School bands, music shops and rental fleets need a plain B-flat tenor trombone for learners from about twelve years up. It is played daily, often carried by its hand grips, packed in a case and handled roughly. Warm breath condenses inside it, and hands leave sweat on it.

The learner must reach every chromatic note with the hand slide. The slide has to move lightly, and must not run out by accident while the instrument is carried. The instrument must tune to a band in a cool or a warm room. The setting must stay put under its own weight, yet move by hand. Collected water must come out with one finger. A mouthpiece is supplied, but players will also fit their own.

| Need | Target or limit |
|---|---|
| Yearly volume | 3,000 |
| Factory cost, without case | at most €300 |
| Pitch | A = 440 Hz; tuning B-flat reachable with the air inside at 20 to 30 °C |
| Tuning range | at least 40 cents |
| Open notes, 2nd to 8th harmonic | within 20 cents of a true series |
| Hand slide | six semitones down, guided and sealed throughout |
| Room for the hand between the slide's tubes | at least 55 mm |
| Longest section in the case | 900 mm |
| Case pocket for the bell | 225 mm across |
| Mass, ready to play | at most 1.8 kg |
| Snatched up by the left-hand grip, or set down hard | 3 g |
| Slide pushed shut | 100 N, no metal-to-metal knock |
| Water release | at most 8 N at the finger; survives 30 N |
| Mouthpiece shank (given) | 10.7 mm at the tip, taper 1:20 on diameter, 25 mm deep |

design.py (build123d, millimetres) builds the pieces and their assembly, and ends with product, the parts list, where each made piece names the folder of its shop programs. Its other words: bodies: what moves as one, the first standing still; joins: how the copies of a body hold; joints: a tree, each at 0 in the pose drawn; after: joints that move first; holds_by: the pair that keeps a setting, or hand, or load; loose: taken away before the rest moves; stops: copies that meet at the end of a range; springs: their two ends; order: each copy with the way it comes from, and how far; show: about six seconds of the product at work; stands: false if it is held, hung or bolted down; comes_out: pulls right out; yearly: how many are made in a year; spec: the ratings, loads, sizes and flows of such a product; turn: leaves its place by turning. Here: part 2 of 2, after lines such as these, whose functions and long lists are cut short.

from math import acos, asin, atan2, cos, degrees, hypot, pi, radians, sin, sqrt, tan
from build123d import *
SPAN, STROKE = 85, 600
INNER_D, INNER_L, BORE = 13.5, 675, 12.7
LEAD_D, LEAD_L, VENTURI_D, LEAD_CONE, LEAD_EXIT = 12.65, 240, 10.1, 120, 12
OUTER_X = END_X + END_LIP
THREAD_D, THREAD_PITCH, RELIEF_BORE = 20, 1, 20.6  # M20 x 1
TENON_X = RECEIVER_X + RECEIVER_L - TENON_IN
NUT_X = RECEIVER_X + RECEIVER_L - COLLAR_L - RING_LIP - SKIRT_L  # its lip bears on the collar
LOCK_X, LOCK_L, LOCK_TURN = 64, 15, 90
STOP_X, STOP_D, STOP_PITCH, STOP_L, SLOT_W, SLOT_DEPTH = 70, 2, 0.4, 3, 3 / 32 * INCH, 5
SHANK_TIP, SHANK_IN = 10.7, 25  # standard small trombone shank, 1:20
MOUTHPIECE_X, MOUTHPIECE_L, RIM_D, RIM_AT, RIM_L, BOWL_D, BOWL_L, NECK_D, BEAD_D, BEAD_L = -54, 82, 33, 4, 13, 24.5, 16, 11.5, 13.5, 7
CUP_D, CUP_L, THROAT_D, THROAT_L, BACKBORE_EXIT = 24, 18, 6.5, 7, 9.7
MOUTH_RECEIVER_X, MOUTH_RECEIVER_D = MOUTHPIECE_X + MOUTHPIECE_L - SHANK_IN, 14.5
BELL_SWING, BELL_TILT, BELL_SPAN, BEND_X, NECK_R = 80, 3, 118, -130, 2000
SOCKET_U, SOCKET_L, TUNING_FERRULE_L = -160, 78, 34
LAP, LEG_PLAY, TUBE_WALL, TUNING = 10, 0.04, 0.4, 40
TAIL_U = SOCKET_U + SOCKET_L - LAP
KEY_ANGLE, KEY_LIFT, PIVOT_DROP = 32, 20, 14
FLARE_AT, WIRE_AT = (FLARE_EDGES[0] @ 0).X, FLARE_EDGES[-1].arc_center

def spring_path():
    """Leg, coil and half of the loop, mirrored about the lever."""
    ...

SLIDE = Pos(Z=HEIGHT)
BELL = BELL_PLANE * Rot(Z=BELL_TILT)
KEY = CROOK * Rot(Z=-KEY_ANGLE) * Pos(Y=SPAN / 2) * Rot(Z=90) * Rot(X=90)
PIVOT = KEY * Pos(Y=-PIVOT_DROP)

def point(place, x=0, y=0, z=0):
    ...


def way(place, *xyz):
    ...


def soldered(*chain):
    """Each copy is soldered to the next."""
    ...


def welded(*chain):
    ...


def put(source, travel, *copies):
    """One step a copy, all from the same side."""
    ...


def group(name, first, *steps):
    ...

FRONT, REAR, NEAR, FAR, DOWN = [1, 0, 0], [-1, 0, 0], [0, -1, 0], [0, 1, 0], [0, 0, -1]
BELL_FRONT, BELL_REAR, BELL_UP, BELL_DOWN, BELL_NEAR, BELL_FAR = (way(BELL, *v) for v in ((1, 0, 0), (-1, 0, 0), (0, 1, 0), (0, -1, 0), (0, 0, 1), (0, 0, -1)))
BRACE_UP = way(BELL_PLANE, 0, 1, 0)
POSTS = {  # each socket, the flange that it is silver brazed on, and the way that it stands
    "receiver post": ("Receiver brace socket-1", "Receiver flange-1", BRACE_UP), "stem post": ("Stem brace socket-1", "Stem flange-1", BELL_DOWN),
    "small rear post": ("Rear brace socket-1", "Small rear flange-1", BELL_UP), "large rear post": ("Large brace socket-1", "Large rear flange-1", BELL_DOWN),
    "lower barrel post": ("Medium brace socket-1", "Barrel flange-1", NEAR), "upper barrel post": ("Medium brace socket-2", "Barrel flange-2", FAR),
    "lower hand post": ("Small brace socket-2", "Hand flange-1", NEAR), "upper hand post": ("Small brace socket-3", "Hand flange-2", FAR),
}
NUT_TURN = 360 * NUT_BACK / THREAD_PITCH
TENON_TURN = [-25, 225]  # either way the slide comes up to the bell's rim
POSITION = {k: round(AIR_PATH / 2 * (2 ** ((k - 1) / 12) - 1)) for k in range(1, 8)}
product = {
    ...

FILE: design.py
    "joins": [
        # the seams of bell and bow are laser welded on a mandrel, and buffed out
        *welded("Bell flare-1", "Bell stem half-1", "Bell stem half-2", "Bell flare-1"), *welded("Front bow half-1", "Back bow half-1"),
        ["Bell flare-1", "Rim wire-1", "crimp"],
        # silver brazed, before any soft solder
        *[[socket, flange, "solder"] for socket, flange, _ in POSTS.values()], *soldered("Saddle-1", "Saddle foot-1"),
        # soft soldered laps
        *soldered("Bell stem half-1", "Large tuning socket-1", "Bell stem half-2"), *soldered("Bell stem half-1", "Stem flange-1", "Bell stem half-2"),
        *soldered("Receiver flange-1", "Slide receiver-1", "Neckpipe-1", "Small tuning socket-1", "Small rear flange-1"),
        *soldered("Large rear flange-1", "Large tuning socket-1"),
        *soldered("Receiver brace socket-1", "Bell brace-1", "Stem brace socket-1"), *soldered("Rear brace socket-1", "Bell brace-2", "Large brace socket-1"),
        *soldered("Front bow half-1", "Small tuning ferrule-1", "Back bow half-1", "Large tuning ferrule-1", "Front bow half-1"),
        *soldered("Small tuning leg-1", "Small tuning ferrule-1", "Small brace socket-1", "Tuning brace-1", "Ferrule brace socket-1", "Large tuning ferrule-1", "Large tuning leg-1"),
        *soldered("Inner tube-1", "Tenon-1", "Lower barrel-1", "Barrel flange-1"), *soldered("Medium brace socket-1", "Slide brace-1", "Medium brace socket-2"),
        *soldered("Leadpipe-1", "Inner tube-2", "Mouthpiece receiver-1", "Upper barrel-1", "Barrel flange-2"),
        *soldered("Hand flange-1", "Outer tube-1", "Crook-1", "Outer tube-2", "Hand flange-2"), *soldered("Small brace socket-2", "Slide brace-2", "Small brace socket-3"),
        *soldered("End ring-1", "Outer tube-1", "Crook ferrule-1", "Crook-1", "Crook ferrule-2", "Outer tube-2", "End ring-2"),
        *soldered("Lock lug-1", "Outer tube-2"), *soldered("Saddle foot-1", "Crook-1", "Nipple-1"), *soldered("Crook-1", "Crook guard-1", "Bumper peg-1"),
        ["Stop cork-1", "Lower barrel-1", "press"], ["Stop cork-2", "Upper barrel-1", "press"], ["Bumper-1", "Bumper peg-1", "press"],
        ["Badge-1", "Front weight-1", "glue"], ["Key cork-1", "Key lever-1", "glue"],
        # a weak thread locker that a key undoes
        ["Pivot screw-1", "Saddle-1", "glue"], ["Weight screw-1", "Front weight-1", "glue"], ["Lock screw-1", "Lock ring-1", "glue"],
    ],
    "joints": [
        {"name": "tenon", "type": "hinge", "on": "frame", "moves": "inner slide", "at": point(SLIDE, TENON_X), "axis": FRONT, "range": TENON_TURN,
         "after": {"nut": NUT_TURN}, "holds_by": ["Bell nut-1", "Slide receiver-1"]},  # with the nut off it also pulls right out
        {"name": "nut", "type": "screw", "on": "inner slide", "moves": "bell nut", "at": point(SLIDE, NUT_X), "axis": REAR, "pitch": THREAD_PITCH,
         "range": [0, NUT_TURN], "comes_out": True, "holds_by": ["Bell nut-1", "Slide receiver-1"]},  # off its thread it stays on the receiver
        {"name": "lock", "type": "hinge", "on": "inner slide", "moves": "lock ring", "at": point(SLIDE, STOP_X, -SPAN, 0), "axis": FRONT,
         "range": [0, LOCK_TURN], "holds_by": ["O-ring-1", "Lock ring-1"]},
        {"name": "slide", "type": "slide", "on": "inner slide", "moves": "outer slide", "at": point(SLIDE, OUTER_X, 0, 0), "axis": FRONT, "range": [0, STROKE],
         "after": {"lock": LOCK_TURN}, "comes_out": True, "holds_by": "hand"},
        {"name": "tuning", "type": "slide", "on": "frame", "moves": "tuning slide", "at": point(BELL, SOCKET_U, 0, 0), "axis": BELL_REAR, "range": [0, TUNING],
         "comes_out": True, "holds_by": ["Large tuning leg-1", "Large tuning socket-1"]},  # greased, and sprung against the sockets
        {"name": "key", "type": "hinge", "on": "outer slide", "moves": "water key", "at": point(PIVOT), "axis": way(KEY, 0, 0, -1), "range": [0, KEY_LIFT]},
        {"name": "mouthpiece", "type": "slide", "on": "inner slide", "moves": "mouthpiece", "at": point(SLIDE, MOUTH_RECEIVER_X, -SPAN, 0), "axis": REAR,
         "range": [0, SHANK_IN + 5], "loose": True},
    ],
    "stops": [
        {"joint": "nut", "at": 0, "between": ["Bell nut-1", "Slide receiver-1"]},
        {"joint": "slide", "at": 0, "between": ["End ring-1", "Stop cork-1"]},
        *[{"joint": "lock", "at": end, "between": ["Lock screw-1", "Upper barrel-1"]} for end in (0, LOCK_TURN)],
        {"joint": "tuning", "at": 0, "between": ["Large tuning ferrule-1", "Large tuning socket-1"]},
        {"joint": "key", "at": 0, "between": ["Key cork-1", "Nipple-1"]},
        {"joint": "key", "at": KEY_LIFT, "between": ["Key lever-1", "Saddle-1"]},
    ],
    "springs": [{"copy": "Key spring-1", "from": ["outer slide", point(PIVOT, *spring_path() @ 0)], "to": ["water key", point(PIVOT, *spring_path() @ 1)]}],
    "order": [
        *[group(name, flange, put(up, 20, socket)) for name, (socket, flange, up) in POSTS.items()],
        group("bell", "Bell stem half-1", put(BELL_FAR, 30, "Bell stem half-2"), put(BELL_FRONT, 30, "Bell flare-1"),
              put(BELL_REAR, 30, "Rim wire-1", "Large tuning socket-1")),
        group("bow", "Front bow half-1", put(BELL_FAR, 20, "Back bow half-1")),
        group("tuning brace", "Tuning brace-1", put(BELL_DOWN, 30, "Small brace socket-1"), put(BELL_UP, 30, "Ferrule brace socket-1")),
        group("upper inner", "Inner tube-2", put(REAR, LEAD_L + 10, "Leadpipe-1", "Mouthpiece receiver-1"), put(FRONT, INNER_L, "Upper barrel-1")),
        group("inner slide", "Inner tube-1", put(REAR, 30, "Tenon-1"), put(FRONT, INNER_L, "Lower barrel-1"),
              put(NEAR, 70, "@lower barrel post", "Slide brace-1", "@upper barrel post", "@upper inner"),
              put(FRONT, INNER_L, "Stop cork-1", "Stop cork-2", "O-ring-1")),
        group("saddle", "Saddle foot-1", put(DOWN, 20, "Saddle-1")),
        group("outer slide", "Outer tube-1", put(NEAR, 70, "@lower hand post", "Slide brace-2", "@upper hand post", "Outer tube-2"),
              put(REAR, 60, "Lock lug-1", "End ring-1", "End ring-2"), put(FRONT, 20, "Crook ferrule-1", "Crook ferrule-2", "Crook-1", "Crook guard-1", "Bumper peg-1"),
              put(way(KEY, 1, 0, 0), 20, "Nipple-1"), put(DOWN, 20, "@saddle"), put(FRONT, 20, "Bumper-1"),
              [{"put": ["Lock ring-1"], "turn": {"at": point(SLIDE, LOCK_X, -SPAN, 0), "axis": FRONT, "angle": LOCK_TURN}, "from": REAR, "travel": 60}]),
        {"put": ["Slide receiver-1"]},
        *put(REAR, 60, "Bell nut-1", "Neckpipe-1"), *put(BELL_REAR, 30, "Small tuning socket-1"),
        *put(BRACE_UP, 30, "@receiver post", "Bell brace-1", "@stem post"),
        *put(BELL_UP, 30, "@small rear post", "Bell brace-2", "@large rear post", "@bell"),
        *put(BELL_REAR, 80, "Small tuning leg-1", "Large tuning leg-1"),  # the sockets are the tuning slide's soldering jig
        *put(BELL_REAR, 40, "Small tuning ferrule-1", "Large tuning ferrule-1", "@tuning brace", "@bow"),
        *put(BELL_NEAR, 20, "Front weight-1", "Badge-1"), *put(BELL_FAR, 30, "Back weight-1", "Weight screw-1"),
        *put(FRONT, 50, "@inner slide"),  # the nut is turned on as the tenon comes home
        *put(FRONT, INNER_L, "@outer slide"), *put(DOWN, 10, "Lock screw-1"),
        group("key", "Key spring-1", put(DOWN, 30, "Key lever-1"), put(way(KEY, -1, 0, 0), 4, "Key cork-1")),  # the hub is sprung into one coil, then the other
        *put(DOWN, 30, "@key"), *put(way(KEY, 0, 0, 1), 25, "Pivot screw-1"),
        *put(REAR, 40, "Mouthpiece-1"),
    ],
    "show": [
        {"move": {"tuning": 20}, "seconds": 0.7},
        {"move": {"lock": LOCK_TURN}, "seconds": 0.5},
        {"move": {"slide": POSITION[3]}, "seconds": 0.7},
        {"move": {"slide": POSITION[7]}, "seconds": 1.2},
        {"move": {"slide": POSITION[4]}, "seconds": 0.8},
        {"move": {"slide": 0}, "seconds": 0.8},
        {"move": {"key": KEY_LIFT}, "seconds": 0.5},
        {"move": {"key": 0}, "seconds": 0.4},
        {"move": {"lock": 0, "tuning": 0}, "seconds": 0.6},
    ],
    "spec": {
        "size": [1158, None, None],
        "grams": 1600,
        "work": [{"drive": "slide", "by": "hand", "out": "slide", "travel": STROKE}, {"drive": "key", "by": "finger", "out": "key", "travel": KEY_LIFT}],
        "loads": [{"joint": "key", "newtons": 30}],
        "flows": [{"of": "air", "bar": 0.1, "in": point(SLIDE, MOUTHPIECE_X + 5, -SPAN), "out": point(BELL, TAIL_U + WIRE_AT.X - 20, BELL_SPAN),
                   "open": {"slide": 0}, "bore": THROAT_D}],
    },
}
